We have a warehouse operator who wants a low laser-guided AGV that drives under a shelf, lifts it and carries it to the pickers. It should map the hall itself, with no tape or reflectors, and fine-position on the code labels already on the floor and in the middle of each shelf's underside. They run the machines and pay for repairs, so one fitter should be able to change a worn drive wheel from outside, with hand tools, in 20 minutes. Plan on 300 machines a year at a build cost under €15,000.

Payload is 300 kg, its centre up to 900 mm above the floor and 50 mm off the middle. It drives at 1.5 m/s and takes curves at up to 0.8 m/s². The shelves have a flat steel underside 350 mm above the floor, and their legs leave 1,200 mm clear both ways. The feet must come at least 20 mm off the floor. The shelf has to keep its heading while the machine turns below it, inside a 1,100 mm circle. Some sites will bolt on their own frame instead: four M8, 600 x 380 mm. Keep the machine under 680 mm wide for the narrow passages, and under 180 kg empty for the service hoist. The halls are dry (IP20 will do), with concrete joints and dips up to 5 mm. People walk there, so it must meet ISO 3691-4. It has to last 8 hours on a charge, driving half the time and loaded for half of that; their chargers are 48 V.

We have the usual machine builder's shop for cutting, machining, welding and assembly, and regular suppliers for castings, forgings, sheet metal, mouldings, extrusions, gears, coatings, electronics and drive components.

**Design reasoning**

## What the shelf and the hall ask

Lowered, the machine must pass under 350 mm; raised, it must reach at least 370. I choose a 60 mm stroke, from 323 to 383 mm at the highest point: 27 mm of air when driving in, 33 mm under the shelf's feet.

I plan on 150 kg empty, so 450 kg loaded. A motor stop at 1.25 m/s² takes 450 × 1.25 = 563 N and, from 1.5 m/s, 0.9 m.

## Keeping the drive wheels on the floor

Two drive wheels at mid-length let the body turn on the spot. Four casters carry the ends.

| Layout | Verdict |
|---|---|
| Six wheels on a rigid frame | A dip under the middle leaves a drive wheel hanging |
| Sprung drive wheels | At a grip of 0.5 the springs need 1.1 kN; the empty machine weighs only 1.5 kN, so little is left on the casters |
| Drive wheel and rear caster on a rocker each side, front casters on a pivoted beam | Wheel load grows with payload; chosen |

The frame stands on three pivots. The rear two are 170 mm behind the axle. With the payload 50 mm aft and 1.25 m/s² acting rearward, its line of action shifts 50 + (900 − 95) × 1.25/9.81 = 153 mm, still ahead of them. A spring-brake stop in reverse, at 1.57 m/s², makes that 179 mm, so the frame's own weight must hold the front casters down. It does: about 100 kg (estimate) acts over 100 mm ahead of the pivots, against 300 kg 9 mm behind them. Each rocker moves ±3°, or at least 15 mm over the 295 to 345 mm between its wheels.

Two die springs, compressed 10 mm at 212 N/mm, stand 80 mm either side of the beam's pivot, under plungers that just touch the level beam. Each gives 2,120 × 0.08 = 170 N m of roll support in one direction before the beam moves.

## Lifting in the height available

| Lift | Verdict |
|---|---|
| Scissor, 220 mm arms folded to 50 mm | Stands at 13°: 3.4 kN of load asks 3.4/tan 13° = 15 kN |
| Four screws | Four nuts and their bearings to buy and keep in step |
| Four bell cranks, tie rods and one motor crank | About 3.8 kN in the rod; chosen |

Arms and legs are 80 mm, so 60 mm of lift swings them ±22°. The 30 mm crank turns 161° and ends at dead centre, where the load puts no torque on the gear. The links are flat laser-cut plate, which suits the cost aim.

The lowered stack, from the floor: lift reducer to 171, a 10 mm gap, carrier web 15, slewing ring 40, spacer 45, flange 15, plate 12, cap 15. That makes 323. The plate's underside, at 296, turns over the laser scanners at 250.

## Turning under the shelf

The centre must stay open for a camera looking up, so a central shaft loses to a slewing ring. The lens is 132 mm below the label when lowered and 105 when the shelf is up; the camera is sharp from 60 to 140.

A flat shelf rests on the octagonal cap, 287 mm across its top flats, and on four pads of the same height, 100 mm across, one on each M8 thread for the frames. With offset, curve and motor stop together the load line moves 50 + 517 × 1.48/9.81 = 128 mm; a spring-brake stop brings it to 143, the edge of the cap, which alone would leave a loose shelf no margin. The pads reach 190 + 49 = 239 mm. The 780 x 550 plate below carries them, or a bolted frame in their place. About 1.3 kN at one M8, 170 mm outside the flange, bends a 200 mm width to 1,300 × 170/(200 × 12²/6) = 46 MPa. A dished shelf that bears on the pads alone puts 1.4 kN there, or 50 MPa, against a yield of about 240; fatigue at the holes is not worked out yet.

## Torque on each axis

| Axis | Needed | Available |
|---|---|---|
| Drive wheel, 170 mm | 563 × 0.085/2 = 24 N m in a stop | 17 rated, 45 peak; reducer 90 |
| Lift crank | about 120 N m with friction (estimate) | 180 rated; brake 2 × 200 = 400 |
| Turntable | 85 kg m² (1.3 m square shelf) × 1 rad/s² = 85 N m; 110 allowed with friction | 110 rated, 200 peak |

The ratios are 15, 200 and 40 × 130/20 = 260. At 1.5 m/s the wheel motor turns at 2,530 of its 3,000 rpm.

## Pieces, materials and processes

At 300 a year I avoid large tools. Both ends share their covers, panels, sills, trays and bumpers, so one forming tool makes both deck halves.

| Pieces | Material | Process and what it asks |
|---|---|---|
| Base 8 mm, bay walls 12 mm | S235 | Laser, weld; shaft seats faced before welding, reamed in line after |
| Rockers, beam, links, tie rods | S355 | Laser; fitted bores finished afterwards |
| Pins, shafts, crank | C45; crank pins 42CrMo4 | Turned |
| Pivot seats, carrier, hub cap | 6061-T6 | Milled; saves mass |
| Wheel centre, hub spacer, shelf pads | 6061-T6 | Turned |
| Top plate, hub flange | 6061-T6 | Laser, then milled |
| Tyre | TPU, 92 Shore A | Moulded on the centre, tread turned true |
| Pinion | 42CrMo4 | Turned, hobbed |
| Funnel | 1050-H14 | Spun |
| Deck covers | ABS, 4 mm | Vacuum formed; 3° draft |
| Wheel arches | ABS, 2.2 mm | Injection moulded; small tools |
| Waist panels, wheel and crank guards | DC01 | Laser, bent or rolled |
| Bumper rails | 6063-T6 | Extruded, ring-rolled |

Bought: servos with brakes, reducers, slewing ring, casters, springs, bushes, battery, drives, scanners, cameras and safety controllers.

## Stopping for people

A safety scanner at each end looks 1,400 mm ahead at full speed, against the 0.9 m braking distance. A 1.3 m shelf overhangs the bumper by 193 mm, which leaves 307 mm, or 0.2 s, for response and measuring error: to be worked out, and the field lengthened if short. The scanners look out above the deck, at over 210 mm, and so miss the lying test body of ISO 3691-4, 200 mm thick; they must come down, with a viewing slot round each end. A hollow safety edge guards docking at 0.1 m/s. A bought safety controller at each end cuts torque on two channels; my own boards distribute power, read sensors and switch lights, and no stop passes through them.

## Energy and cables

The chargers settle 48 V. The electronics take 103 W, driving averages 45 W over the shift, lift and turntable 3 W. Then 0.9 × 1,400 Wh/151 W = 8.3 h.

Nothing electrical turns with the plate, so there is no slip ring. Cables to rockers and carrier hang in loops. Leads that cross beside the carrier lie in ducts on the end trays, with tie slots every 75 mm.

## Assembly and repair

1. Weld the base, ream the walls, fit pivot seats and lift gearmotor.
2. Lower in the linkage and push its short shafts in from outside.
3. Pin in rockers and beam, then fit electrics, battery and trays.
4. Fit carrier, slewing ring, panels, wheels and covers; hub and plate last.

A drive wheel comes off through its arch: eight M4 for the cap, six M8 for the wheel.

## Check against the brief

| Target | Verdict |
|---|---|
| Pass under 350 mm | Met: 323 |
| Feet 20 mm up | Met: 33 |
| Turn inside 1,100 mm | Met: about 965 over the bumpers |
| Width under 680 mm | Met with the plate lengthwise: 598; with the plate turned across the body it is 780, so the plate must be squared before a narrow passage |
| Heading kept | Met by the endless turntable; grip on the cap and pads to be tested |
| Frame on 600 x 380 | Met: four M8 threads, free once the shelf pads are off; the frame must clear the cap, which stands 15 mm above the plate |
| 300 kg at 900 mm, 50 mm off, curves 0.8 m/s² | To be tested; with every limit and a spring-brake stop I estimate the first wheel lifts at 1.2 m/s² sideways; at the 0.8 allowed, a full loose shelf's load line stays 239 − 143 = 96 mm inside the pads' edge, before drag in the reducers |
| 1.5 m/s | Met at 48 V: 2,530 of 3,000 rpm, or 2,760 at the outer wheel in a 2.8 m curve; for a low battery, to be worked out from the motor's curve |
| Joints and dips of 5 mm | Suspension travel met, at least 15 mm; driving to be tested |
| Mapping and label reading | To be tested; both labels lie in the cameras' sharp range |
| Under 180 kg | Estimated 150; to be weighed |
| 8 h on the stated duty | 8.3 by calculation with a new battery; at 80% of its capacity 6.7, missed, so the pack must grow to about 1,680 Wh; to be tested |
| IP20, ISO 3691-4 | To be tested; ISO 3691-4 is missed until the scanners sit lower |
| Wheel change in 20 minutes | To be tested |
| €15,000 | Not costed; parts and labour must be priced before release; served by shared end parts, flat laser-cut links and formed covers |

Trade-offs, and what must change before release (the model still lacks any lengthened scanner fields, lower scanners and a larger battery):

- The drive wheels carry only 150/490 of a centred load, about 31%. A full stop needs a grip of 1.25/9.81 × 490/150 = 0.42, and about 0.5 with the load 50 mm forward and pitching, even though the braking torque presses the drive wheels down. On dusty concrete the wheels may slide past the 0.9 m, so before release the stop must be measured there from the top speed of each scanner field, with the full load 50 mm forward, and every field that proves short lengthened to suit; that may cost needless stops in tight aisles.
- Friction alone holds a shelf on the cap and pads. The spring brakes give 2 × 2 × 15/0.085 = 706 N, or 1.57 m/s²; with the full offset and curve that brings the load line 143 mm out, before any drag in the reducers, against 239 to the pads' edge. A shelf tips there at (239 − 50) × 9.81/517 = 3.59 m/s². With the curve, 706 N reaches that only if the shelf weighs less than 706/3.5 − 150 = 52 kg, or somewhat more with drag, and if the floor grips above about 0.7 (estimate). Before release a full and a light shelf must be tested in spring-brake stops, for tipping and for grip when dusty; the full one asks √(1.57² + 0.8²)/9.81 = 0.18 before drag, the light one more.
- If every trip is loaded, a charge lasts 7.3 h.
- Empty, one front caster may bridge a dip; if that upsets the steering, the beam springs need less preload.
- The battery comes out only after plate, rear cover and tray.
- The rockers must come off before the lift's shafts can be drawn.

design.py (build123d, millimetres) builds the pieces and their assembly, and ends with product, the parts list, where each made piece names the folder of its shop programs. Its other words: bodies: what moves as one, the first standing still; joins: how the copies of a body hold; joints: a tree, each at 0 in the pose drawn; stops: copies that meet at the end of a range; loops: pins that close a linkage; couples: gears, screws, belts and cables; followers: pushed along until they touch; rolls: how it runs on the floor; springs: their two ends; cables: drawn only; order: each copy with the way it comes from, and how far; show: about six seconds of the product at work; along: threaded on before the wire is fixed; carries: the load of its use; yearly: how many are made in a year; spec: the ratings, loads, sizes and flows of such a product; turn: leaves its place by turning; drives: what moves each axis; tools: tool points with their payload. Part 1 of 4:

FILE: design.py
"""Laser SLAM lifting AGV: two drive wheels on rockers, four casters, a crank-driven lift and a turntable."""

import math
from functools import cache

from build123d import *


def sin(a):
    return math.sin(math.radians(a))


def cos(a):
    return math.cos(math.radians(a))


def ring_of(pcd, count, start=0):
    return [(pcd / 2 * cos(start + 360 * k / count), pcd / 2 * sin(start + 360 * k / count)) for k in range(count)]


def grid_of(dx, dy, x=0, y=0):
    return [(x + i * dx / 2, y + j * dy / 2) for i in ((-1, 1) if dx else (0,)) for j in ((-1, 1) if dy else (0,))]


# ---------------------------------------------------------------- sizes
PITCH = {3: 0.5, 4: 0.7, 5: 0.8, 6: 1, 8: 1.25}
CLEAR = {3: 3.4, 4: 4.5, 5: 5.5, 6: 6.6, 8: 9}
CAP_HEAD = {3: 5.5, 4: 7, 5: 8.5, 6: 10, 8: 13}
COUNTERBORE = {6: (11, 6.5), 8: (14, 8.5)}
CLINCH = {4: (5.4, 7.9), 5: (6.4, 8.7)}  # self-clinching nuts: hole, body
SINK = 2.24  # ISO 10642 head, in diameters
LEAD_IN, RUN_FIT, PRESS_FIT = 0.5, 0.04, 0.04
DOWEL_D, DOWEL_L, SHORT_DOWEL_L, DOWEL_PROUD, FLANGE_DOWEL_PROUD = 6, 20, 16, 8, 6  # ISO 2338
DOWEL_SLIP, DOWEL_SLOT = DOWEL_D + 0.02, 9  # of two dowels far apart, one slips into a hole and the other into a slot
EDGE_BREAK = 0.3  # on cut edges that a hand meets
SIDES = (1, -1)  # left, right

# Body in plan, at the outer face of the waist panel: side, corner, short land, bowed end
HALF_L, HALF_W, CORNER_R, CORNER_A, LAND = 436, 278, 100, 76, 4
END_R = (HALF_W - CORNER_R * (1 - cos(CORNER_A)) - LAND * sin(CORNER_A)) / cos(CORNER_A)
SIDE_L = HALF_L - CORNER_R * sin(CORNER_A) - LAND * cos(CORNER_A) - END_R * (1 - sin(CORNER_A))
BASE_Z, BASE_T = 25, 8
FLOOR = BASE_Z + BASE_T
SEAM = 6
SILL_T, SILL_Z, SILL_X = 3, 69, 86
PANEL_T, PANEL_Z = 2, 190
SKIRT_Z, DECK_Z, PLATEAU_Z, PLATEAU_R, PLATEAU_FOOT = 182, 210, 218, 290, 320
COVER_T, COVER_OUT, COVER_EDGE, COVER_DRAFT, COVER_HOLE = 4, 6, 20, 3, 6
OPENING_R, OPENING_W, OPENING_CORNER = 270, 370, 20
ARCH_R, ARCH_OUT, ARCH_T, ARCH_BEVEL, ARCH_WALL = 97, 114, 11, 4, 2.2
ARCH_SCREWS = [(105 * cos(a), 105 * sin(a)) for a in (15, 55)]
ARCH_SHUT_OFF = 5  # the lean of the steps in its back, where the mould's halves shut
BUMPER_Z, BUMPER_H, RAIL_X, RAIL_T, RAIL_LIP, STRIP_T, STRIP_WALL, BARB = 24, 23, 132, 2, 5, 16, 2, 0.6
CLAMP_L, CLAMP_T, CLAMP_PITCH, CLAMP_EDGE = 44, 9, 18, 1.5
SKIN_SCREW_Z, SKIN_HOLE, RAIL_SCREW_X, RAIL_SCREW_Y = 39, 5.5, (170, 280), 90  # behind the contact strip
CLAMP_X = RAIL_X - CLAMP_L / 2
LIGHT_Z, LIGHT_H, LIGHT_T, LIGHT_Y, LIGHT_LEAD_Y = 58, 18, 4, 110, 125
LEAD_HOLE, BUMPER_LEAD_Y = 6, 60
WINDOW, WINDOW_Z = (96, 52, 6), 134
STOP_AT, SOCKET_AT, BUTTONS_AT = (134, 158), (-134, 137), ((-178, 163), (-190, 124))  # y and z on the end face
BEZEL, BEZEL_T, BEZEL_AT = (92, 62, 4), 1, (-155, 143)

# Drive wheels
WHEEL_D, WHEEL_W, RIM_D, DISH_D, WHEEL_Y = 170, 45, 140, 108, 240
AXLE_Z = WHEEL_D / 2
WEB_AT, WEB_T, WHEEL_PILOT, WHEEL_PCD = 6, 12, 24, 42
TYRE_EDGE = 4
TREAD_T, TYRE_LIP = 8, 6
CAP_D, CAP_H, CAP_FLANGE, CAP_WALL, CAP_RING_T, CAP_PCD = 107, 9, 114, 2, 2, 125

# Suspension: the frame stands on three pivots, the rear two 170 behind the load
PIVOT_X, PIVOT_Y, PIVOT_Z, PIVOT_D, ROCK = -170, 210, 95, 20, 3
ROCKER_Y, ROCKER_T, ROCKER_HEAD, ARM_H, KEEL, KEEL_L = 220, 15, 110, 30, 28, 44
BUSH_D, BUSH_L, BUSH_PROUD, BUSH_FLANGE, BUSH_FLANGE_T, SLEEVE_L = 26, 20, 2, 32, 3, 66
SEAT_L, SEAT_W, SEAT_H, SEAT_FLOOR, SEAT_R, SEAT_PLAY, SEAT_SCREWS, SEAT_DOWELS = 48, 106, 86, 17, 9, 0.2, grid_of(28, 38), grid_of(0, 90)
SEAT_SLOT = SLEEVE_L + 2 * (BUSH_FLANGE_T + SEAT_PLAY)
SHAFT_FLANGE, SHAFT_FLANGE_T, SHAFT_L, SHAFT_SCREWS = 46, 6, 44, ring_of(32, 3, 90)
CASTER_X, CASTER_Y, CASTER_H, CASTER_D, CASTER_TRAIL, CASTER_HOLE = 320, 170, 100, 75, 25, 146
CASTER_PLATE, CASTER_PLATE_T, CASTER_SCREWS = 92, 6, grid_of(70, 70)
PAD_T, PAD_EXTRA, TONGUE_W = 8, 22, 36
ARM_Z = CASTER_H + PAD_T
# Two plungers, each preloaded to 2120 N, hold the frame level on the beam up to 170 N m of roll; beyond that the beam follows the floor
SPRING_D, SPRING_BORE, SPRING_FREE, SPRING_L, SPRING_RATE = 32, 16, 64, 54, 212  # ISO 10243 die spring; its rate is in N/mm
PLUNGER_Y, PLUNGER_TIP, PLUNGER_RIM, PLUNGER_PLAY, PLUNGER_TRAVEL = 80, 12, 7, 0.4, 5
PLUNGER_SPOTS = [(CASTER_X, s * PLUNGER_Y) for s in SIDES]
# Six buffers end the travel: under each rocker's nose, under the tongue of its caster pad, and under both ends of the beam
STOP_POST, STOP_PAD, STOP_T, STOP_Y, STOP_X = (30, 20), (28, 18, 2), 5, 255, 100
STOP_SPOTS = [(x, s * y) for x, y in ((-CASTER_X, STOP_Y), (CASTER_X, STOP_Y), (STOP_X, ROCKER_Y + ROCKER_T / 2)) for s in SIDES]
STOP_Z = round(PIVOT_Z + (CASTER_H - PIVOT_Z - (CASTER_X + PIVOT_X + STOP_PAD[0] / 2) * sin(ROCK)) / cos(ROCK), 1)
STOP_POST_L = STOP_Z - STOP_T - FLOOR
SERVO_WINDOW, SERVO_WINDOW_AT = (84, 66, 8), grid_of(0, 360, 184)

# Servos and reducers
SERVO, SERVO_FLANGE_T, SERVO_PILOT, SERVO_SHAFT, SERVO_SCREWS = 60, 8, 50, 14, ring_of(70, 4, 45)
SERVO_400, SERVO_200, PLUG_H, PLUG_PITCH = 130, 105, 12, 28
DRIVE_GEAR = dict(size=(96, 96, 75), inlet=40, offset=0, reach=90, pilot=64, shaft=56, screw=8, screws=ring_of(86, 8, 22.5))
LIFT_GEAR = dict(size=(138, 138, 94), inlet=64, offset=-30, reach=145, pilot=0, shaft=90, screw=8, screws=[])
TURN_GEAR = dict(size=(64, 64, 64), inlet=32, offset=20, reach=57, pilot=40, shaft=16, screw=6, screws=grid_of(48, 48))
LIFT_FOOT, LIFT_NECK, LIFT_FEET, LIFT_DOWELS = 90, 44, [(x, z) for x in (-32, 0, 32) for z in (-14, -80)], grid_of(64, 0, 0, -47)
LIFT_FLANGE, LIFT_PILOT, LIFT_FLANGE_HOLES = 3, 24, ring_of(66, 8)
DRIVE_RATIO, LIFT_RATIO, TURN_RATIO = 15, 200, 40

# Lift: four bell cranks keep the carrier level; drawn raised, with the crank at dead centre
STROKE, LINK, TIP_X, LINK_Z = 60, 80, 110, 130
SWING = math.degrees(math.asin(STROKE / 2 / LINK))
LINK_X = [x + LINK * cos(SWING) for x in (TIP_X, -TIP_X)]
TIP_Z, LEG_Z = LINK_Z + STROKE / 2, LINK_Z - LINK * cos(SWING)
LEG_X = [x - STROKE / 2 for x in LINK_X]
WALL_Y, WALL_T, WALL_L, WALL_Z, WALL_LOW, TAB_L, TAB_X = 126, 12, 480, 154, 112, 40, (-190, -100, 100, 190)
WALL_FACE, WALL_FACE_W, WALL_FACE_R = 2, 52, 9  # milled into both sides of each wall before welding
BAR_D, BAR_NECK, BAR_BORE, WALL_PLAY, EYE_FIT = 36, 32, 36, 0.5, 0.2
WALL_SHIM = (PIVOT_D, 28, 1)  # DIN 988; its thickness is picked at assembly, from 0.2 to 2, to suit the welded walls
BAR_HALF = WALL_Y + WALL_FACE - WALL_SHIM[2] - WALL_PLAY - BUSH_PROUD
BAR_EYE, LINK_EYE = BAR_D + EYE_FIT, BAR_NECK + EYE_FIT
LINK_Y, LINK_T, LINK_BOSS, EYE_R = 108, 12, 26, 14
PIN_D, PIN_HEAD, PIN_HEAD_T, PIN_BUSH, CLIP_GROOVE, CLIP_T, END_PLAY = 16, 20, 3, 20, 12, 1.3, 0.4
TIE_T, TIE_W, TIE_BUSH_L, TIE_PLAY, LUG_T, LUG_BUSH_L = 10, 16, 12, 1, 20, 20
LUG_PLAY, LUG_SHIM = 2, (PIN_D, 22, 1.5)  # DIN 988 shims locate the right lug; the left one floats, and takes up 2 either way in the welded frames' width
LUG_Y = LINK_Y - LUG_PLAY - LUG_BUSH_L / 2
TIE_Y = LINK_Y - TIE_PLAY - TIE_BUSH_L / 2
LUG_EYE, LUG_END, LUG_BACK, LUG_SCREWS = 20, 190, 24, (-120, -102, 105, 178)
CRANK, CRANK_T, CRANK_COLLAR, ROD, ROD_T, ROD_EYE, ROD_SLOT = 30, 20, 3, 103, 12, 19, (84, 20)
CRANK_SCREWS = LIFT_FLANGE_HOLES[1:]
BALL_BORE, BALL_D = 15, 26  # ISO 12240 GE15 spherical bearing
BALL_SEAT = BALL_D - PRESS_FIT
TURN_KEY = (5, 10.3)  # DIN 6885: width, and the keyway's floor from the axis
LIFT_Y, CRANK_Z = 17, FLOOR + LIFT_GEAR["size"][1] / 2
CRANK_X = LEG_X[0] - math.sqrt((ROD - CRANK) ** 2 - (CRANK_Z - LEG_Z) ** 2)
CRANK_A = math.degrees(math.atan2(CRANK_Z - LEG_Z, CRANK_X - LEG_X[0]))
ROD_ENDS = [(CRANK_X + CRANK * cos(CRANK_A), CRANK_Z + CRANK * sin(CRANK_A)), (LEG_X[0], LEG_Z)]
CRANK_FACE = LIFT_Y + LIFT_FLANGE + CRANK_T
ROD_Y = CRANK_FACE + CRANK_COLLAR + ROD_T / 2
LOW_REACH = math.hypot(LEG_X[0] + STROKE - CRANK_X, LEG_Z - CRANK_Z)
CRANK_TURN = round(360 - CRANK_A + math.degrees(math.atan2(LEG_Z - CRANK_Z, LEG_X[0] + STROKE - CRANK_X) - math.acos((LOW_REACH ** 2 + CRANK ** 2 - ROD ** 2) / (2 * LOW_REACH * CRANK))))
HOOD_T, HOOD_HALF, HOOD_Z, HOOD_Y, HOOD_FOOT, HOOD_FLAPS = 2, 54, 154, (19, 64), 15, (40, 125)
HOOD_SCREWS = grid_of(60, 0, 0, HOOD_Y[1] + 9)

# Carrier, turntable and plate
CARRIER, CARRIER_Z, CARRIER_H, CARRIER_T, CARRIER_RIM, CARRIER_R, CARRIER_EDGE = (420, 326), 256, 38, 15, 12, 15, 1
LUG_H = CARRIER_Z - CARRIER_T - TIP_Z
MODULE, RING_TEETH, PINION_TEETH, TOOTH_W, BACKLASH, PINION_A = 2, 130, 20, 22, 0.16, 195
PINION_AT = tuple(MODULE * (RING_TEETH + PINION_TEETH) / 2 * f(PINION_A) for f in (cos, sin))
NIP_GAP, NIP_H, NIP_ROOF, NIP_MOUTH, NIP_FOOT, NIP_SCREWS = 3, 41, 3, 30, 9, grid_of(0, 20, 42)
SLEW_BORE, SLEW_RACE, SLEW_H, SLEW_STEP = 130, 192, 40, 6
SLEW_IN, SLEW_OUT, SLEW_DOWELS = ring_of(156, 8, 22.5), ring_of(222, 8, 22.5), ring_of(156, 2)
SPACER_D, SPACER_BORE, SPIGOT_H, FLANGE_D, FLANGE_T, FLAG_Z = 244, 184, 4, 370, 15, 10
PLATE_L, PLATE_W, PLATE_T, PLATE_END_R, PLATE_CORNER, PLATE_EDGE, PLATE_Z, PLATE_TURN = 780, 550, 12, 800, 90, 1, 368, 63
PLATE_BORE, PLATE_SCREWS, EYE_HOLES = 140, ring_of(340, 8), grid_of(600, 380)
PLATE_DOWELS = ring_of(290, 2)
RIB_L, RIB_H, RIB_BEVEL = 330, 14, 45
RIB_W, RIB_SCREWS = 20, [(x, 0) for x in range(-135, 136, 90)]
INSET, INSET_X, INSET_T = (52, 130, 8), 332, 2
HUB_AF, HUB_H, HUB_LAND, HUB_BEVEL, HUB_BORE, HUB_SCREWS = 302, 15, 2, 30, 136, ring_of(170, 4, 45)
SHELF_PAD_D = 100  # the pads support a loose shelf out to 239 from the middle, the cap to 143
FUNNEL_T, FUNNEL_D, FUNNEL_H, FUNNEL_TOP, FUNNEL_FLOOR, FUNNEL_HOLE = 1.5, 154, 30, 134, 108, 88
FUNNEL_SEAT = FUNNEL_D + 0.4
SPACER_Z = CARRIER_Z + SLEW_H
SPACER_H = PLATE_Z - PLATE_T - FLANGE_T - SPACER_Z

# Scanners and deck screws
SCANNER_X, SCANNER_D, SCANNER_Z, SCANNER_CAP, SCANNER_BASE, SCANNER_SCREWS = 366, 70, 250, 10, (80, 86, 25), grid_of(64, 70)
SCANNER_OPENING = (86, 96, 8)
SCANNER_LEADS = 10  # between its output lead and its field lead
POSTS = grid_of(0, 496, 287) + grid_of(0, 192, 385)
GUARD_POSTS = grid_of(0, 496, 46)
GUARD_NUTS = [(s * GUARD_POSTS[1][0], GUARD_POSTS[1][1]) for s in SIDES]

# Trays, brackets and electrics
STANDOFF_L, POST_AF, TRAY_T, TRAY_X, NOSE_X, NOSE_W, NOSE_Z = 35, 12, 3, 238, 423, 130, 102
TRAY_Z = DECK_Z - COVER_T - STANDOFF_L
NOSE_OPENING, NOSE_SCREWS, CONTACTS = (84, 36, 4), grid_of(110, 0), grid_of(48, 0)
GUARD_T, GUARD_HALF, GUARD_FOOT, GUARD_Y, GUARD_LEG_Y, GUARD_SHELF_Y, GUARD_SPACER_L = 2, 112, 20, 272, 244, 186, 25
GUARD_Z = PLATEAU_Z - COVER_T - GUARD_SPACER_L
GUARD_SCREWS = [p for s in SIDES for p in grid_of(0, 14, s * (GUARD_HALF + 13), (GUARD_Y + GUARD_LEG_Y) / 2)]
BRACKET_T, BRACKET_FOOT = 3, 28
SENSOR_Z, SENSOR_PITCH, SENSOR_L, SENSOR_BRACKET, SENSOR_FEET = 50, 68, 35, (96, 64), grid_of(46, 0, 0, 20)
CAMERA, CAMERA_L, CAMERA_REACH, CAMERA_SCREWS, CAMERA_FEET = 30, 37, 31, grid_of(20, 0), grid_of(16, 0, 0, 50)
READING, CAMERA_OPENING = 100, (92, 60, 10)  # a code camera sees 120 x 80 from its reading distance, and is sharp from 60 to 140
FLOOR_CAMERA_RISE = READING + CAMERA_L - FLOOR
SHELF_LENS, CAMERA_WELL = 90, (44, 76, 10)  # the shelf camera hangs in the carrier, its lens 90 under the plate's face and 105 under the cap's
CAMERA_RISE = PLATE_Z - SHELF_LENS - CAMERA_L - BRACKET_T - CARRIER_Z
CARRIER_WINDOW, ZERO_A = (172, 150, 26), 165
TRAY_SLOT, TRAY_SLOTS, STANDOFF_D = (46, 24), ((281, -40), (274, 26)), 4.2
DUCT_X, DUCT_W, DUCT_Z = 220, 340, 200  # each tray's inner edge is folded up, between the harness and the carrier
TIE_SLOT, DUCT_TIE_X, DUCT_TIE_Z, DUCT_TIES = (12, 4), 241, 190, range(-150, 151, 75)
RISER_D, RISERS = 24, grid_of(0, 228, 244)  # leads come up through these into the duct
EAR_T, PANEL_TAIL, SWITCH_L = 3, 36, 50
BATTERY, BATTERY_X, BATTERY_NOTCH, BATTERY_SCREWS = (190, 200, 131), -219, (36, 14), grid_of(0, 218, -30) + grid_of(0, 188, -183)
AMP, AMP_AT = (56, 32, 80), grid_of(476, 512)
FUSE, FUSE_AT = (24, 44, 26), (-228, 184)
CONTACTOR, CONTACTOR_AT = (44, 40, 56), (-103, 196)
BUS, BUS_AT = (44, 28, 34), (-103, 159)
CONVERTER, CONVERTER_AT = (54, 64, 50), (-103, -180)
SPEAKER, SPEAKER_AT, SPEAKER_HOLE = (48, 56, 24), (406, 0), 40
COMPUTER, COMPUTER_AT = (80, 140, 28), (296, -160)
SAFETY, SAFETY_AT = (92, 56, 28), (298, 190)
BOARD, BOARD_AT, BOARD_RISE, BOARD_SCREWS = (100, 90, 1.6), (296, 99), 10, grid_of(90, 80)
BOARD_R, BOARD_HOLE = 3, 3.2
BOARD_Z = TRAY_Z - TRAY_T + BOARD_RISE


def ears(size, along_x=True, at=(0, 0)):
    """The two fixing holes of a boxed unit."""
    return grid_of(size[0] + 12, 0, *at) if along_x else grid_of(0, size[1] + 12, *at)


# ---------------------------------------------------------------- places
def place(origin, x=(1, 0, 0), z=(0, 0, 1)):
    return Plane(origin, x_dir=x, z_dir=z).location


def upright(x, y, z, t=0):
    """A flat piece of thickness t that stands along the robot, with its middle at y."""
    return place((x, y + t / 2, z), z=(0, -1, 0))


def outward(s, x, y, z):
    """A round piece whose axis points out of side s."""
    return place((x, s * y, z), x=(-s, 0, 0), z=(0, s, 0))


def on_end(y, z, out=0):
    """A place on the bowed end face, with its z pointing out."""
    a = math.degrees(math.asin(y / END_R))
    return place((HALF_L - END_R + (END_R + out) * cos(a), (END_R + out) * sin(a), z), x=(-sin(a), cos(a), 0), z=(cos(a), sin(a), 0))


def skin_screws(out, xs, ys=()):
    return [outward(s, x, HALF_W + out, SKIN_SCREW_Z) for s in SIDES for x in xs] + [on_end(y, SKIN_SCREW_Z, out) for y in ys]


def spread(places, points, z=0, turn=Location()):
    return [p * Pos(*q, z) * turn for p in (places if isinstance(places, list) else [places]) for q in points]


FLIP = Rot(180, 0, 0)
ENDS = [Rot(0, 0, 0), Rot(0, 0, 180)]  # front, rear
CLAMP_SCREW_X = (CLAMP_X - CLAMP_PITCH / 2, CLAMP_X + CLAMP_PITCH / 2)
LEAD_HOLES = [(s * LIGHT_LEAD_Y, LIGHT_Z) for s in SIDES] + [(BUMPER_LEAD_Y, SKIN_SCREW_Z)]
BEZEL_HOLES = ((22.5, (SOCKET_AT,)), (12.5, BUTTONS_AT))
PANEL_HOLES = (*BEZEL_HOLES, (22.5, (STOP_AT,)), (LEAD_HOLE, LEAD_HOLES))
RAIL_SCREWS = (RAIL_SCREW_X, (-RAIL_SCREW_Y, RAIL_SCREW_Y))
SEATS = [place((PIVOT_X, s * PIVOT_Y, FLOOR), x=(s, 0, 0)) for s in SIDES] + [place((CASTER_X, 0, FLOOR), x=(0, -1, 0))]
LIFT_GEAR_AT = outward(1, CRANK_X, LIFT_Y, CRANK_Z)
TURN_GEAR_AT = place((*PINION_AT, CARRIER_Z - CARRIER_T), x=(0, 1, 0))
LIFT_SENSOR_AT = Pos(LINK_X[1], LINK_Y - 21, FLOOR) * Rot(0, 0, 180)
ZERO_SENSOR_AT = Rot(0, 0, ZERO_A - 90) * Pos(SENSOR_PITCH / 2, SPACER_D / 2 + 22, CARRIER_Z)
HOOD_AT = Pos(CRANK_X, 0, 0)
RIBS = [end * Pos(0, (PLATE_W - RIB_W) / 2, -PLATE_T) for end in ENDS]
NIP_AT = Pos(*PINION_AT, CARRIER_Z) * Rot(0, 0, PINION_A)
FLAG_AT = Rot(0, 0, ZERO_A - 90) * outward(1, 0, SPACER_D / 2, FLAG_Z)


def plan_points(places):
    return [(p.position.X, p.position.Y) for p in places]


BASE_SUNK, BASE_DOWELS = ([(CRANK_X - x, LIFT_Y + z) for x, z in spots] for spots in (LIFT_FEET, LIFT_DOWELS))
BASE_DOWELS += plan_points(spread(SEATS, SEAT_DOWELS))
BASE_POSTS = plan_points(spread(ENDS, POSTS))
BOX_SCREWS = ([p for at in AMP_AT for p in ears(AMP, True, at)] + ears(FUSE, False, FUSE_AT) + ears(CONTACTOR, True, CONTACTOR_AT) + ears(BUS, True, BUS_AT)
              + ears(CONVERTER, True, CONVERTER_AT) + ears(SPEAKER, False, SPEAKER_AT) + [(BATTERY_X + x, y) for x, y in BATTERY_SCREWS])
BASE_TAPS = BOX_SCREWS + plan_points(spread(ENDS, GUARD_SCREWS) + spread(LIFT_SENSOR_AT, SENSOR_FEET) + spread(HOOD_AT, HOOD_SCREWS)) + CAMERA_FEET
LUG_HOLES, LUG_DOWELS = [(x, s * LUG_Y) for s in SIDES for x in LUG_SCREWS], [(0, s * LUG_Y) for s in SIDES]
TRAY_EARS = ears(COMPUTER, True, COMPUTER_AT) + ears(SAFETY, False, SAFETY_AT)

# ---------------------------------------------------------------- features and outlines
HANGING, STANDING = (Align.CENTER, Align.CENTER, Align.MAX), (Align.CENTER, Align.CENTER, Align.MIN)


def drill(d, depth):
    Cylinder(d / 2, depth, align=HANGING, mode=Mode.SUBTRACT)


def tap(d, depth):
    drill(d, depth)
    drill(d - PITCH[d], depth + 3 * PITCH[d])


def countersink(d, depth):
    drill(CLEAR[d], depth)
    Cone(d / 2, SINK * d / 2, (SINK - 1) * d / 2, align=HANGING, mode=Mode.SUBTRACT)


def counterbore(d, depth):
    drill(CLEAR[d], depth)
    drill(*COUNTERBORE[d])


def dowel_seat(depth, d=DOWEL_D):
    """Blind, so that the dowel is captive."""
    drill(d, depth)
    drill(DOWEL_D - 0.2, depth + 2)


def dowel_slot(at, depth):
    """It points at the other dowel, so it clocks the mate and leaves their distance free."""
    with BuildSketch(at, mode=Mode.PRIVATE) as s:
        SlotOverall(DOWEL_SLOT, DOWEL_SLIP)
    extrude(s.sketch, -depth, mode=Mode.SUBTRACT)


def seat(d, depth, lead=LEAD_IN):
    """A fitted or tapped bore with its lead-in."""
    drill(d, depth)
    Cone(d / 2, d / 2 + lead, lead, align=HANGING, mode=Mode.SUBTRACT)


def eye(d, depth):
    """A fitted through bore, with a lead-in at both ends."""
    seat(d, depth)
    with Locations((0, 0, -depth)):
        Cone(d / 2 + LEAD_IN, d / 2, LEAD_IN, align=STANDING, mode=Mode.SUBTRACT)


def disc(d, z0, z1, mode=Mode.ADD):
    with Locations((0, 0, z0)):
        Cylinder(d / 2, z1 - z0, align=STANDING, mode=mode)


def block(x, y, z, mode=Mode.ADD):
    with Locations((min(x), min(y), min(z))):
        Box(*(abs(b - a) for a, b in (x, y, z)), align=Align.MIN, mode=mode)


def outline(points, r=0):
    """A polygon; r rounds its corners, and a point's third number rounds that corner alone."""
    with BuildSketch(mode=Mode.PRIVATE) as s:
        area = sum(a[0] * b[1] - b[0] * a[1] for a, b in zip(points, [*points[1:], points[0]]))
        Polygon(*[p[:2] for p in points][::1 if area > 0 else -1], align=None)
        for p in points:
            if radius := p[2] if len(p) > 2 else r:
                fillet(s.vertices().sort_by_distance((*p[:2], 0))[0], radius)
    return s.sketch


def half_section(points):
    return Plane.XZ * outline(points)


def web(a, ra, b, rb):
    """Two round ends and the tangent web between them."""
    way = math.degrees(math.atan2(b[1] - a[1], b[0] - a[0]))
    lean = math.degrees(math.acos((ra - rb) / math.dist(a, b)))
    rim = lambda c, r, t: (c[0] + r * cos(way + t), c[1] + r * sin(way + t))
    with BuildSketch(mode=Mode.PRIVATE) as s:
        with BuildLine():
            ThreePointArc(rim(a, ra, lean), rim(a, ra, 180), rim(a, ra, -lean))
            Line(rim(a, ra, -lean), rim(b, rb, -lean))
            ThreePointArc(rim(b, rb, -lean), rim(b, rb, 0), rim(b, rb, lean))
            Line(rim(b, rb, lean), rim(a, ra, lean))
        make_face()
    return s.sketch


def folded(points, t):
    """The section of a strip bent along its centre line, with an inner radius of one thickness."""
    with BuildSketch(mode=Mode.PRIVATE) as s:
        with BuildLine():
            FilletPolyline(*points, radius=1.5 * t)
        trace(line_width=t)
    return s.sketch


def half_plan(out, start=0):
    """One end of the body in plan, `out` outside the waist panel, from x = start."""
    r, w = CORNER_R + out, HALF_W + out
    a = (SIDE_L + r * sin(CORNER_A), r * (1 - cos(CORNER_A)) - w)
    b = (a[0] + LAND * cos(CORNER_A), a[1] + LAND * sin(CORNER_A))
    with BuildSketch(mode=Mode.PRIVATE) as s:
        with BuildLine():
            Line((start, -w), (SIDE_L, -w))
            RadiusArc((SIDE_L, -w), a, -r)
            Line(a, b)
            ThreePointArc(b, (HALF_L + out, 0), (b[0], -b[1]))
            Line((b[0], -b[1]), (a[0], -a[1]))
            RadiusArc((a[0], -a[1]), (SIDE_L, w), -r)
            Polyline((SIDE_L, w), (start, w), (start, -w))
        make_face()
    return s.sketch


def hoop(inner, outer, start, z):
    """The section in plan of a strip that runs round one end of the body."""
    with BuildSketch(Plane.XY.offset(z), mode=Mode.PRIVATE) as s:
        add(half_plan(outer, start))
        add(half_plan(inner, start - 1), mode=Mode.SUBTRACT)
    return s.sketch


def hoop_rim(part, out):
    """The cut edges round a hoop's face that lies `out` outside the waist panel."""
    plan = half_plan(out, -HALF_L).wire()
    skin = [face for face in part.faces() if all(plan.distance_to((v.X, v.Y, 0)) < 0.01 for v in face.vertices())]
    edges = [edge for face in skin for edge in face.edges()]
    return [edge for edge in edges if edges.count(edge) == 1]


def gear_outline(teeth):
    """Involute teeth of 20 degrees, the first on the x axis."""
    pitch = MODULE * teeth / 2
    base, tip, root = pitch * cos(20), pitch + MODULE, pitch - 1.25 * MODULE
    inv = lambda r: math.degrees(math.tan(a := math.acos(min(base / r, 1))) - a)
    half = lambda r: 90 / teeth - math.degrees(BACKLASH / 4 / pitch) + inv(pitch) - inv(r)
    low = max(base, root)
    radii = (low, (low + tip) / 2, tip)
    with BuildSketch(mode=Mode.PRIVATE) as s:
        with BuildLine():
            for k in range(teeth):
                at = lambda r, side, n=k: (r * cos(360 * n / teeth + side * half(r)), r * sin(360 * n / teeth + side * half(r)))
                for side in SIDES:
                    ThreePointArc(*[at(r, side) for r in radii])
                    if low > root:
                        Line(at(root, side), at(low, side))
                Line(at(tip, -1), at(tip, 1))
                Line(at(root, 1), at(root, -1, k + 1))
        make_face()
    return s.sketch


# ---------------------------------------------------------------- chassis
def make_base_plate():
    with BuildPart() as p:
        with BuildSketch():
            add([end * half_plan(0) for end in ENDS])
            gear, tyre = ROCKER_HEAD / 2 + 7, WHEEL_D / 2 - 5
            bay = [(gear, WALL_Y + WALL_T + 6, 8), (gear, WHEEL_Y - 6, 6), (tyre, WHEEL_Y - 6, 6), (tyre, HALF_W + 5)]
            add([end * outline(bay + [(-q[0], *q[1:]) for q in bay[::-1]]) for end in ENDS], mode=Mode.SUBTRACT)
            with GridLocations(2 * CASTER_X, 2 * CASTER_Y, 2, 2):
                Circle(CASTER_HOLE / 2, mode=Mode.SUBTRACT)
            with Locations(*[(x, s * (WALL_Y + WALL_T / 2)) for x in TAB_X for s in SIDES]):
                Rectangle(TAB_L + 0.4, WALL_T + 0.4, mode=Mode.SUBTRACT)
            RectangleRounded(*CAMERA_OPENING, mode=Mode.SUBTRACT)
            with Locations(*SERVO_WINDOW_AT):
                RectangleRounded(*SERVO_WINDOW, mode=Mode.SUBTRACT)
            with Locations((LINK_X[0], ROD_Y)):
                SlotOverall(*ROD_SLOT, mode=Mode.SUBTRACT)
            with Locations(SPEAKER_AT):
                Circle(SPEAKER_HOLE / 2, mode=Mode.SUBTRACT)
        extrude(amount=BASE_T)
        chamfer(p.edges().group_by(Axis.Z)[0], EDGE_BREAK)
        with Locations(*spread(Location(), BASE_SUNK + PLUNGER_SPOTS, 0, FLIP)):
            countersink(8, BASE_T)
        with Locations(*spread(Location(), BASE_POSTS, 0, FLIP)):
            countersink(5, BASE_T)
        for d, spots in ((5, BASE_TAPS), (8, plan_points(spread(SEATS, SEAT_SCREWS))), (DOWEL_D, BASE_DOWELS)):
            with Locations(*spread(Location(), spots, 0, FLIP)):
                seat(d, BASE_T, EDGE_BREAK)
    return p.part


def wall_face(x):
    """The machined field round a shaft seat; it is open at the top, where the link frame comes in."""
    with BuildSketch(mode=Mode.PRIVATE) as s:
        with Locations((x, LINK_Z + WALL_FACE_R / 2)):
            RectangleRounded(WALL_FACE_W, WALL_FACE_W + WALL_FACE_R, WALL_FACE_R)
    return s.sketch


def make_bay_wall():
    """Carries the lift's short shafts. Its tabs are welded into the base while two spacer bars through the shaft seats hold both walls."""
    end = WALL_L / 2
    with BuildPart() as p:
        with BuildSketch():
            add(outline([(-end, FLOOR), (end, FLOOR), (end, WALL_LOW, 10), (LINK_X[0] + 36, WALL_Z, 10), (LINK_X[1] - 36, WALL_Z, 20), (-130, WALL_LOW, 30), (-end, WALL_LOW, 15)]))
            with Locations(*[(x, FLOOR) for x in TAB_X]):
                Rectangle(TAB_L, 2 * (BASE_T - 1))
            with Locations((sum(LINK_X) / 2, 92)):
                RectangleRounded(140, 70, 20, mode=Mode.SUBTRACT)
            with Locations((-190, 71)):
                RectangleRounded(60, 56, 12, mode=Mode.SUBTRACT)  # cable window
        extrude(amount=WALL_T)
        for z in (0, WALL_T - WALL_FACE):
            with BuildSketch(Plane.XY.offset(z)):
                add([wall_face(x) for x in LINK_X])
            extrude(amount=WALL_FACE, mode=Mode.SUBTRACT)
        with Locations(*[(x, LINK_Z, WALL_T - WALL_FACE) for x in LINK_X]):
            eye(PIVOT_D, WALL_T - 2 * WALL_FACE)
            with Locations(*SHAFT_SCREWS):
                drill(5, WALL_T)
    return p.part


def make_sill():
    with BuildPart() as p:
        extrude(hoop(0, SILL_T, SILL_X, BASE_Z), SILL_Z - BASE_Z)
        with Locations(upright(0, 0, AXLE_Z)):
            Cylinder(ARCH_R, 3 * HALF_W, mode=Mode.SUBTRACT)
        chamfer(hoop_rim(p.part, SILL_T), EDGE_BREAK)
        with Locations(*skin_screws(SILL_T + 1, RAIL_SCREWS[0] + CLAMP_SCREW_X, RAIL_SCREWS[1])):
            drill(SKIN_HOLE, SILL_T + 2)
        with Locations(*[on_end(y, z, SILL_T + 1) for y, z in LEAD_HOLES]):
            drill(LEAD_HOLE, SILL_T + 2)
    return p.part


# ---------------------------------------------------------------- suspension
def seat_slot():
    """The room between a seat's cheeks."""
    with BuildSketch(mode=Mode.PRIVATE) as s:
        with Locations((0, SEAT_FLOOR)):
            RectangleRounded(SEAT_SLOT, SEAT_H - SEAT_FLOOR + SEAT_R + 1, SEAT_R, align=(Align.CENTER, Align.MIN))
    return s.sketch


def make_pivot_seat():
    """A fork whose cheeks carry both ends of the pin, and take the thrust of the bushes."""
    with BuildPart() as p:
        Box(SEAT_L, SEAT_W, SEAT_H, align=STANDING)
        extrude(Plane.YZ * seat_slot(), SEAT_L, both=True, mode=Mode.SUBTRACT)
        with Locations(outward(1, 0, SEAT_W / 2, PIVOT_Z - FLOOR)):
            seat(PIVOT_D, SEAT_W)
            with Locations(*SHAFT_SCREWS):
                tap(5, 12)
        with Locations(*spread(Location(), SEAT_SCREWS, SEAT_FLOOR)):
            drill(CLEAR[8], SEAT_FLOOR)
        with Locations(*spread(Location(), SEAT_DOWELS, 0, FLIP)):
            drill(DOWEL_D, DOWEL_PROUD + 2)
    return p.part


def make_stop_post():
    with BuildPart() as p:
        Box(*STOP_POST, STOP_POST_L, align=STANDING)
    return p.part


def make_stop_pad():
    with BuildPart() as p:
        with BuildSketch():
            RectangleRounded(*STOP_PAD)
        extrude(amount=STOP_T)
    return p.part


def flanged_pin(length):
    """f7 in H7."""
    r, f, c = (PIVOT_D - RUN_FIT) / 2, SHAFT_FLANGE / 2, LEAD_IN
    with BuildPart(mode=Mode.PRIVATE) as p:
        revolve(half_section([(0, -length), (r - 1, -length), (r, 1 - length), (r, 0), (f, 0), (f, SHAFT_FLANGE_T - c), (f - c, SHAFT_FLANGE_T), (0, SHAFT_FLANGE_T)]), Axis.Z)
        with Locations(*spread(Location(), SHAFT_SCREWS, SHAFT_FLANGE_T)):
            countersink(5, SHAFT_FLANGE_T)
    return p.part


def make_short_shaft():
    return flanged_pin(SHAFT_L)


def make_pivot_pin():
    return flanged_pin(SEAT_W)


def round_bar(d, half):
    r, c = d / 2, LEAD_IN
    revolve(half_section([(0, -half), (r - c, -half), (r, c - half), (r, half - c), (r - c, half), (0, half)]), Axis.Z)


def make_pivot_sleeve():
    """Welded through a rocker or the beam; its two bushes stand 52 apart in one bore."""
    with BuildPart() as p:
        round_bar(BAR_D, SLEEVE_L / 2)
        with Locations((0, 0, SLEEVE_L / 2)):
            eye(BUSH_D, SLEEVE_L)
    return p.part


def over_buffer(reach):
    """The height, from its pivot, of an underside that meets a buffer's edge `reach` away at the end of the travel."""
    return round((STOP_Z - PIVOT_Z) * cos(ROCK) + reach * sin(ROCK), 1)


def make_rocker():
    """About its pivot: the tail lies on the caster pad, the head carries the reducer, and the nose meets a buffer."""
    axle, tail, low = (-PIVOT_X, AXLE_Z - PIVOT_Z), -CASTER_X - PIVOT_X - 40, ARM_Z - PIVOT_Z
    reach = STOP_X - PIVOT_X + STOP_PAD[0] / 2
    nose, chin, top = reach + 2, over_buffer(reach), low + ARM_H
    with BuildPart() as p:
        with BuildSketch():
            add(outline([(tail, low), (tail + 104, low, 20), (-KEEL_L / 2, -KEEL, 15), (KEEL_L, -KEEL, 40), (axle[0], axle[1] - 40), (axle[0], chin), (nose, chin), (nose, chin + 16, 6),
                         (axle[0], top), (tail, top, 12)]))
            with Locations(axle):
                Circle(ROCKER_HEAD / 2)
            Circle(BAR_EYE / 2, mode=Mode.SUBTRACT)
        extrude(amount=ROCKER_T)
        with Locations((*axle, ROCKER_T)):
            eye(DRIVE_GEAR["pilot"], ROCKER_T)
            with Locations(*DRIVE_GEAR["screws"]):
                drill(CLEAR[8], ROCKER_T)
    return p.part


def make_caster_beam():
    reach, low = STOP_Y + STOP_PAD[1] / 2, ARM_Z - PIVOT_Z
    end, toe = reach + 2, over_buffer(reach)
    half = [(KEEL_L / 2, -KEEL, 15), (62, low, 20), (end - 42, low), (end - 28, toe), (end, toe), (end, toe + 16, 6), (CASTER_Y, low + ARM_H, 40)]
    with BuildPart() as p:
        with BuildSketch():
            add(outline(half + [(-q[0], *q[1:]) for q in half[::-1]]))
            Circle(BAR_EYE / 2, mode=Mode.SUBTRACT)
        extrude(amount=ROCKER_T)
    return p.part


def make_caster_pad():
    """On a rocker its tongue points outward and meets a buffer; on the beam it points inward and lies on a plunger."""
    edge, tip = CASTER_PLATE / 2, STOP_Y - CASTER_Y + STOP_POST[1] / 2 + 1
    half = [(edge, -edge, 6), (edge, edge + PAD_EXTRA, 6), (TONGUE_W / 2, edge + PAD_EXTRA, 5), (TONGUE_W / 2, tip, 3)]
    with BuildPart() as p:
        with BuildSketch():
            add(outline(half + [(-q[0], *q[1:]) for q in half[::-1]]))
            with Locations(*CASTER_SCREWS):
                Circle(4, mode=Mode.SUBTRACT)
        extrude(amount=PAD_T)
    return p.part


def make_plunger():
    """Its head lies on the spring, at z = 0. A screw through the base draws it down until it just touches the level beam; its stem ends the travel."""
    stem, head, top, foot = (SPRING_BORE - PLUNGER_PLAY) / 2, SPRING_D / 2, CASTER_H - FLOOR - SPRING_L, PLUNGER_TRAVEL - SPRING_L
    with BuildPart() as p:
        revolve(half_section([(0, foot), (stem - 1, foot), (stem, foot + 1), (stem, 0), (head, 0), (head, PLUNGER_RIM), (PLUNGER_TIP / 2, top), (0, top)]), Axis.Z)
        with Locations(Pos(0, 0, foot) * FLIP):
            tap(8, 26)
    return p.part


# ---------------------------------------------------------------- wheels
# The rim's section: the tyre's lips reach down both sides of its crown
CROWN = WHEEL_D / 2 - TREAD_T
RIM_LINE = [(RIM_D / 2, 0), (RIM_D / 2, TYRE_LIP), (CROWN - 1, TYRE_LIP), (CROWN, TYRE_LIP + 1)]
RIM_LINE += [(r, WHEEL_W - z) for r, z in RIM_LINE[::-1]]


def make_wheel_centre():
    dish, pilot, c = DISH_D / 2, WHEEL_PILOT / 2, LEAD_IN
    step = WHEEL_W - CAP_WALL
    with BuildPart() as p:
        revolve(half_section([(pilot + c, WEB_AT), (dish, WEB_AT), (dish, 0), *RIM_LINE, (CAP_FLANGE / 2 + 0.2, WHEEL_W), (CAP_FLANGE / 2 + 0.2, step),
                              (dish, step), (dish, WEB_AT + WEB_T), (pilot, WEB_AT + WEB_T), (pilot, WEB_AT + c)]), Axis.Z)
        with Locations(*spread(Location(), ring_of(WHEEL_PCD, 6), WEB_AT + WEB_T)):
            drill(CLEAR[8], WEB_T)
        with Locations(*spread(Location(), ring_of(CAP_PCD, 8), WHEEL_W)):
            tap(4, 10)
    return p.part


def make_tyre(stock=0):
    """Moulded with `stock` on its tread, which is turned true to the centre's bore."""
    tread, edge = WHEEL_D / 2 + stock, TYRE_EDGE + 2 * stock
    with BuildPart() as p:
        revolve(half_section([(tread, 0, edge), (tread, WHEEL_W, edge), *RIM_LINE[::-1]]), Axis.Z)
    return p.part


def make_wheel_cap():
    r, w = CAP_D / 2, CAP_WALL
    with BuildPart() as p:
        revolve(half_section([(r - 6, -w), (CAP_FLANGE / 2, -w), (CAP_FLANGE / 2, 0), (r, 0), (r, CAP_H - 4), (r - 4, CAP_H), (0, CAP_H), (0, CAP_H - 4), (r - 6, CAP_H - 4)]), Axis.Z)
    return p.part


def make_cap_ring():
    with BuildPart() as p:
        with BuildSketch():
            Circle(RIM_D / 2 - 0.5)
            Circle(DISH_D / 2, mode=Mode.SUBTRACT)
            with PolarLocations(CAP_PCD / 2, 8):
                Circle(CLEAR[4] / 2, mode=Mode.SUBTRACT)
        extrude(amount=CAP_RING_T)
    return p.part


def make_wheel_guard():
    """Arches over the wheel, carries two deck spacers, and is the shelf on which the harness passes the rocker."""
    t, leg = GUARD_T, GUARD_HALF - GUARD_T / 2
    half = [(GUARD_HALF + GUARD_FOOT + 2, FLOOR + t / 2), (leg, FLOOR + t / 2), (leg, GUARD_Z - t / 2)]
    with BuildPart() as p:
        extrude(Plane.XZ.offset(-GUARD_Y) * folded(half + [(-x, z) for x, z in half[::-1]], t), GUARD_Y - GUARD_LEG_Y, dir=(0, -1, 0))
        with BuildSketch(Plane.XY.offset(GUARD_Z)):
            shelf = GUARD_HALF - 16
            add(outline([(-shelf, GUARD_LEG_Y), (-shelf, GUARD_SHELF_Y, 8), (shelf, GUARD_SHELF_Y, 8), (shelf, GUARD_LEG_Y)]))
            with Locations(*grid_of(150, 42, 0, GUARD_SHELF_Y + 27)):
                SlotOverall(*TIE_SLOT, mode=Mode.SUBTRACT)  # for cable ties
        extrude(amount=-t)
        with Locations(*spread(Location(), GUARD_NUTS, GUARD_Z)):
            drill(CLINCH[5][0], t)
        with Locations(*spread(Location(), GUARD_SCREWS, FLOOR + t)):
            drill(CLEAR[5], t)
    return p.part


# ---------------------------------------------------------------- lift
def make_link_bar():
    """The links are welded against its shoulders, which set their distance and hold them square."""
    with BuildPart() as p:
        round_bar(BAR_D, LINK_Y)
        round_bar(BAR_NECK, BAR_HALF)
        with Locations(Pos(0, 0, BAR_HALF), Pos(0, 0, -BAR_HALF) * FLIP):
            seat(BUSH_D, BUSH_L - BUSH_PROUD)
            drill(PIVOT_D + 1, BAR_BORE)
    return p.part


def make_lift_link():
    """A bell crank: the arm lifts the carrier, the leg takes the tie rod."""
    arm, leg = (-LINK, 0), (0, -LINK)
    with BuildPart() as p:
        with BuildSketch() as s:
            add([web((0, 0), LINK_BOSS, end, EYE_R) for end in (arm, leg)])
            fillet(s.vertices().sort_by_distance((-LINK_BOSS, -LINK_BOSS, 0))[0], 25)
            Circle(LINK_EYE / 2, mode=Mode.SUBTRACT)
        extrude(amount=LINK_T)
        with Locations((*arm, LINK_T), (*leg, LINK_T)):
            eye(PIN_D, LINK_T)
    return p.part


def make_drive_lever():
    """Its pin lies in line with the links' tie pins, and is pressed in before them, by a drift through their holes."""
    with BuildPart() as p:
        with BuildSketch():
            add(web((0, 0), LINK_BOSS, (0, -LINK), EYE_R + 1))
            Circle(BAR_EYE / 2, mode=Mode.SUBTRACT)
        extrude(amount=CRANK_T)
        with Locations((0, -LINK, CRANK_T)):
            eye(PIN_D, CRANK_T)
    return p.part


def clipped_end(r, z):
    """The end of a pin from z down: groove for a DIN 6799 clip, and a lead-in."""
    groove, tip = z - CLIP_T - 0.05, z - CLIP_T - 3
    return [(r, z), (CLIP_GROOVE / 2, z), (CLIP_GROOVE / 2, groove), (r, groove), (r, tip + 0.8), (r - 0.8, tip), (0, tip)]


def pin_section(tight, grip):
    """A headed pin: pressed over `tight`, running beyond it."""
    big, r, head = (PIN_D + PRESS_FIT) / 2, (PIN_D - RUN_FIT) / 2, PIN_HEAD / 2
    return [(0, PIN_HEAD_T), (head - LEAD_IN, PIN_HEAD_T), (head, PIN_HEAD_T - LEAD_IN), (head, 0), (big, 0), (big, 0.4 - tight), (r, -tight), *clipped_end(r, -grip)]


LUG_GRIP, TIE_GRIP = LINK_T + LUG_BUSH_L + 2 * LUG_PLAY, LINK_T + TIE_BUSH_L + 2 * TIE_PLAY
ROD_GRIP = CRANK_COLLAR + ROD_T + END_PLAY


def make_lug_pin():
    with BuildPart() as p:
        revolve(half_section(pin_section(LINK_T, LUG_GRIP)), Axis.Z)
    return p.part


def make_tie_pin():
    with BuildPart() as p:
        revolve(half_section(pin_section(LINK_T, TIE_GRIP)), Axis.Z)
    return p.part


def make_crank_pin():
    """One in the crank and one in the lever; the rod slides onto both."""
    big, r, collar, root = (PIN_D + PRESS_FIT) / 2, (BALL_BORE - 0.01) / 2, 9.5, CRANK_T - 1
    with BuildPart() as p:
        revolve(half_section([(0, root), (big - 0.5, root), (big, root - 1), (big, 0), (collar, 0), (collar, -CRANK_COLLAR), (r, -CRANK_COLLAR), *clipped_end(r, -ROD_GRIP)]), Axis.Z)
    return p.part


def eyed_rod(length, r, width):
    with BuildSketch(mode=Mode.PRIVATE) as s:
        Rectangle(length, width, align=(Align.MIN, Align.CENTER))
        with Locations((0, 0), (length, 0)):
            Circle(r)
        fillet([v for v in s.vertices() if abs(abs(v.Y) - width / 2) < 0.01], 20)
    return s.sketch


def make_tie_rod():
    with BuildPart() as p:
        extrude(eyed_rod(2 * TIP_X, EYE_R + 1, TIE_W), TIE_T)
        with Locations((0, 0, TIE_T), (2 * TIP_X, 0, TIE_T)):
            eye(PIN_BUSH, TIE_T)
    return p.part


def make_connecting_rod():
    """Pulls with 3.8 kN at most, through a spherical bearing in each eye."""
    with BuildPart() as p:
        extrude(eyed_rod(ROD, ROD_EYE, 20), TIE_T)
        with Locations((0, 0, TIE_T), (ROD, 0, TIE_T)):
            eye(BALL_SEAT, TIE_T)
    return p.part


def make_crank():
    """A disc on the pilot of the reducer's flange; its seven screws hold 550 N m by friction."""
    with BuildPart() as p:
        disc(LIFT_GEAR["shaft"], 0, CRANK_T)
        with Locations((0, 0, CRANK_T)):
            eye(LIFT_PILOT, CRANK_T)
            with Locations((CRANK, 0)):
                eye(PIN_D, CRANK_T)
            with Locations(*CRANK_SCREWS):
                counterbore(8, CRANK_T)
    return p.part


def make_crank_guard():
    """A hood over the crank, about the crank's x; the reducer closes its open side, and the rod passes under the short flap."""
    t, (near, far), end = HOOD_T, HOOD_Y, HOOD_HALF - HOOD_T / 2
    top = HOOD_Z - t / 2
    with BuildPart() as p:
        extrude(Plane.YZ * folded([(near, top), (far - t / 2, top), (far - t / 2, FLOOR + t / 2), (far + HOOD_FOOT, FLOOR + t / 2)], t), HOOD_HALF - 2 * t, both=True)
        extrude(Plane.XZ.offset(-near) * folded([(-end, HOOD_FLAPS[0]), (-end, top), (end, top), (end, HOOD_FLAPS[1])], t), far - near - 3 * t, dir=(0, 1, 0))
        with Locations(*spread(Location(), HOOD_SCREWS, FLOOR + t)):
            drill(CLEAR[5], t)
    return p.part

def make_carrier_lug():
    """Both eyes of one side in one piece, so that it stands level on its pins and their distance is machined."""
    outer, inner, low, r = TIP_X + LUG_EYE, TIP_X - LUG_EYE, LUG_H - LUG_BACK, LUG_EYE - 2
    with BuildPart() as p:
        extrude(outline([(-outer, LUG_H), (-outer, -r, r), (-inner, -r, r), (-inner, low, 12), (inner, low, 12), (inner, -r, r), (TIP_X + 12, -r, r), (TIP_X + 40, low, 16),
                         (LUG_END, low, 5), (LUG_END, LUG_H)]), LUG_T)
        with Locations(*[(s * TIP_X, 0, LUG_T) for s in SIDES]):
            eye(PIN_BUSH, LUG_T)
        with Locations(place((0, LUG_H, LUG_T / 2), z=(0, 1, 0))):
            dowel_seat(SHORT_DOWEL_L - DOWEL_PROUD)
            with Locations(*[(x, 0) for x in LUG_SCREWS]):
                tap(8, 16)
    return p.part


def make_carrier():
    """Its top face is z = 0."""
    with BuildPart() as p:
        with BuildSketch():
            RectangleRounded(*CARRIER, CARRIER_R)
        extrude(amount=-CARRIER_H)
        chamfer(p.edges().group_by(Axis.Z)[-1], CARRIER_EDGE)
        with BuildSketch(Plane.XY.offset(-CARRIER_T)):
            RectangleRounded(*(v - 2 * CARRIER_RIM for v in CARRIER), 12)
        extrude(amount=-CARRIER_H, mode=Mode.SUBTRACT)
        with Locations(*LUG_HOLES):
            counterbore(8, CARRIER_T)
        with Locations(*SLEW_IN):
            drill(8, CARRIER_T)
        slot, hole = spread(Location(), SLEW_DOWELS)
        dowel_slot(slot, DOWEL_PROUD + 1)
        with Locations(hole):  # on the pinion's side, where it sets the mesh
            dowel_seat(DOWEL_PROUD + 1, DOWEL_SLIP)
        with Locations(*spread(Location(), LUG_DOWELS, -CARRIER_T, FLIP)):
            dowel_seat(DOWEL_PROUD + 1)
        with Locations(PINION_AT):
            drill(TURN_GEAR["pilot"], CARRIER_T)
            with Locations(*TURN_GEAR["screws"]):
                counterbore(6, CARRIER_T)
        with Locations(*CAMERA_FEET, *plan_points(spread(ZERO_SENSOR_AT, SENSOR_FEET) + spread(NIP_AT, NIP_SCREWS))):
            drill(5, CARRIER_T)
        with BuildSketch():
            RectangleRounded(*CAMERA_WELL)
            with Locations((CARRIER_WINDOW[0], 0)):
                SlotOverall(*CARRIER_WINDOW[1:], rotation=90)
        extrude(amount=-CARRIER_T, mode=Mode.SUBTRACT)
    return p.part


# ---------------------------------------------------------------- turntable and plate
def make_pinion():
    with BuildPart() as p:
        extrude(gear_outline(PINION_TEETH), TOOTH_W)
        with Locations((0, 0, TOOTH_W)):
            drill(TURN_GEAR["shaft"], TOOTH_W)
        block((0, TURN_KEY[1]), (-TURN_KEY[0] / 2, TURN_KEY[0] / 2), (0, TOOTH_W), Mode.SUBTRACT)
    return p.part


def make_pinion_guard():
    """Covers the pinion and both nips of the mesh; its x points away from the ring."""
    tip, ring_tip, mesh = MODULE * (PINION_TEETH + 2), MODULE * (RING_TEETH + 2), math.hypot(*PINION_AT)
    with BuildPart() as p:
        extrude(outline([(-32, -44), (28, -24, 18), (28, 24, 18), (-32, 44)]), NIP_H)
        with BuildSketch():
            with Locations((NIP_SCREWS[0][0] - 9, 0)):
                RectangleRounded(34, 36, 6)
        extrude(amount=NIP_FOOT)
        disc(tip + 2 * NIP_GAP, 0, NIP_H - NIP_ROOF, Mode.SUBTRACT)
        block((-tip, 0), (-NIP_MOUTH / 2, NIP_MOUTH / 2), (0, NIP_H - NIP_ROOF), Mode.SUBTRACT)  # the pinion's room opens squarely toward the ring
        with Locations((-mesh, 0, 0)):
            disc(ring_tip + 2 * NIP_GAP, 0, SLEW_STEP + TOOTH_W + NIP_GAP, Mode.SUBTRACT)
            disc(SPACER_D + 2 + 2 * NIP_GAP, 0, NIP_H, Mode.SUBTRACT)
        with Locations(*spread(Location(), NIP_SCREWS, NIP_FOOT)):
            drill(CLEAR[5] + 0.5, NIP_FOOT)
    return p.part


def make_hub_spacer():
    """Spigots centre it in the slewing ring and in the flange."""
    out, bore, spigot, c = SPACER_D / 2, SPACER_BORE / 2, SLEW_RACE / 2 - 0.1, LEAD_IN
    low = [(bore, -SPIGOT_H), (spigot - c, -SPIGOT_H), (spigot, c - SPIGOT_H), (spigot, 0), (out - c, 0), (out, c)]
    with BuildPart() as p:
        revolve(half_section(low + [(r, SPACER_H - z) for r, z in low[::-1]]), Axis.Z)
        with Locations(*spread(Location(), SLEW_OUT, SPACER_H)):
            drill(CLEAR[8], SPACER_H)
        with Locations(FLAG_AT):
            tap(6, 14)
    return p.part


def make_hub_flange():
    with BuildPart() as p:
        disc(FLANGE_D, 0, FLANGE_T)
        with Locations((0, 0, FLANGE_T)):
            drill(SLEW_RACE, FLANGE_T)
            with Locations(*SLEW_OUT):
                counterbore(8, FLANGE_T)
            with Locations(*PLATE_SCREWS):
                drill(8, FLANGE_T)
            with Locations(*PLATE_DOWELS):
                dowel_seat(SHORT_DOWEL_L - FLANGE_DOWEL_PROUD)
    return p.part


def make_top_plate():
    """Its face is z = 0."""
    with BuildPart() as p:
        with BuildSketch() as s:
            Rectangle(PLATE_L + 10, PLATE_W)
            for side in SIDES:
                with Locations((side * (PLATE_L / 2 - PLATE_END_R), 0)):
                    Circle(PLATE_END_R, mode=Mode.INTERSECT)
            fillet([v for v in s.vertices() if abs(v.Y) > 1], PLATE_CORNER)
        extrude(amount=-PLATE_T)
        chamfer(p.edges().group_by(Axis.Z)[-1], PLATE_EDGE)
        chamfer(p.edges().group_by(Axis.Z)[0], EDGE_BREAK)
        with BuildSketch():
            with Locations((INSET_X, 0)):
                RectangleRounded(*INSET)
        extrude(amount=-INSET_T, mode=Mode.SUBTRACT)
        chamfer(p.faces().sort_by(Axis.Z)[-1].inner_wires().edges(), EDGE_BREAK)
        drill(PLATE_BORE, PLATE_T)
        with Locations(*PLATE_SCREWS):
            countersink(8, PLATE_T)
        with Locations(*EYE_HOLES):  # tapped for a load frame, or for the shelf pads in its place
            seat(8, PLATE_T, EDGE_BREAK)
        with Locations(*spread(Location(), EYE_HOLES, -PLATE_T, FLIP)):
            seat(8, PLATE_T, EDGE_BREAK)
        with Locations(*HUB_SCREWS):
            drill(CLEAR[5], PLATE_T)
        slot, hole = spread(Location(), PLATE_DOWELS, -PLATE_T, FLIP)
        dowel_slot(slot, FLANGE_DOWEL_PROUD + 2)
        with Locations(hole):
            drill(DOWEL_SLIP, FLANGE_DOWEL_PROUD + 2)
        with Locations(*spread(RIBS, RIB_SCREWS, 0, FLIP)):
            tap(4, 7.5)
    return p.part


def make_plate_rib():
    """Stiffens a long edge of the plate, and is flush with it; its top is z = 0."""
    end, lean = RIB_L / 2, RIB_H * math.tan(math.radians(RIB_BEVEL))
    with BuildPart() as p:
        extrude(Plane.XZ * outline([(-end, 0), (lean - end, -RIB_H), (end - lean, -RIB_H), (end, 0)]), RIB_W / 2, both=True)
        with Locations(*spread(Location(), RIB_SCREWS, -RIB_H, FLIP)):
            countersink(4, RIB_H)
    return p.part


def make_inset():
    with BuildPart() as p:
        with BuildSketch():
            RectangleRounded(INSET[0] - 1, INSET[1] - 1, INSET[2])
        extrude(amount=INSET_T)
    return p.part


def make_hub_cap():
    rise = HUB_H - HUB_LAND
    lean = rise * math.tan(math.radians(HUB_BEVEL))
    with BuildPart() as p:
        with BuildSketch():
            RegularPolygon(HUB_AF / 2, 8, major_radius=False, rotation=22.5)
        extrude(amount=HUB_LAND)
        extrude(p.faces().sort_by(Axis.Z)[-1], rise, taper=HUB_BEVEL)
        revolve(half_section([(0, 0), (FUNNEL_SEAT / 2, 0), (FUNNEL_SEAT / 2, FUNNEL_T), (HUB_BORE / 2, FUNNEL_T), (HUB_BORE / 2, HUB_LAND + 1),
                              (HUB_BORE / 2 + lean * (rise - 1) / rise, HUB_H), (0, HUB_H)]), Axis.Z, mode=Mode.SUBTRACT)
        with Locations(*spread(Location(), HUB_SCREWS, 0, FLIP)):
            tap(5, 9.5)
    return p.part


def make_shelf_pad():
    """As high as the hub cap, it widens the support of a loose shelf; it comes off for a bolted frame."""
    with BuildPart() as p:
        disc(SHELF_PAD_D, 0, HUB_H)
        chamfer(p.edges().group_by(Axis.Z)[-1], PLATE_EDGE)
        with Locations((0, 0, HUB_H)):
            counterbore(8, HUB_H)
    return p.part


FUNNEL_LINE = [(FUNNEL_HOLE / 2, 0), (FUNNEL_FLOOR / 2, 0), (FUNNEL_TOP / 2, FUNNEL_H), (FUNNEL_D / 2, FUNNEL_H)]


def make_funnel():
    """The white reflector round the shelf camera; its rim is held between plate and cap."""
    with BuildPart() as p:
        revolve(Plane.XZ * folded(FUNNEL_LINE, FUNNEL_T), Axis.Z)
    return p.part
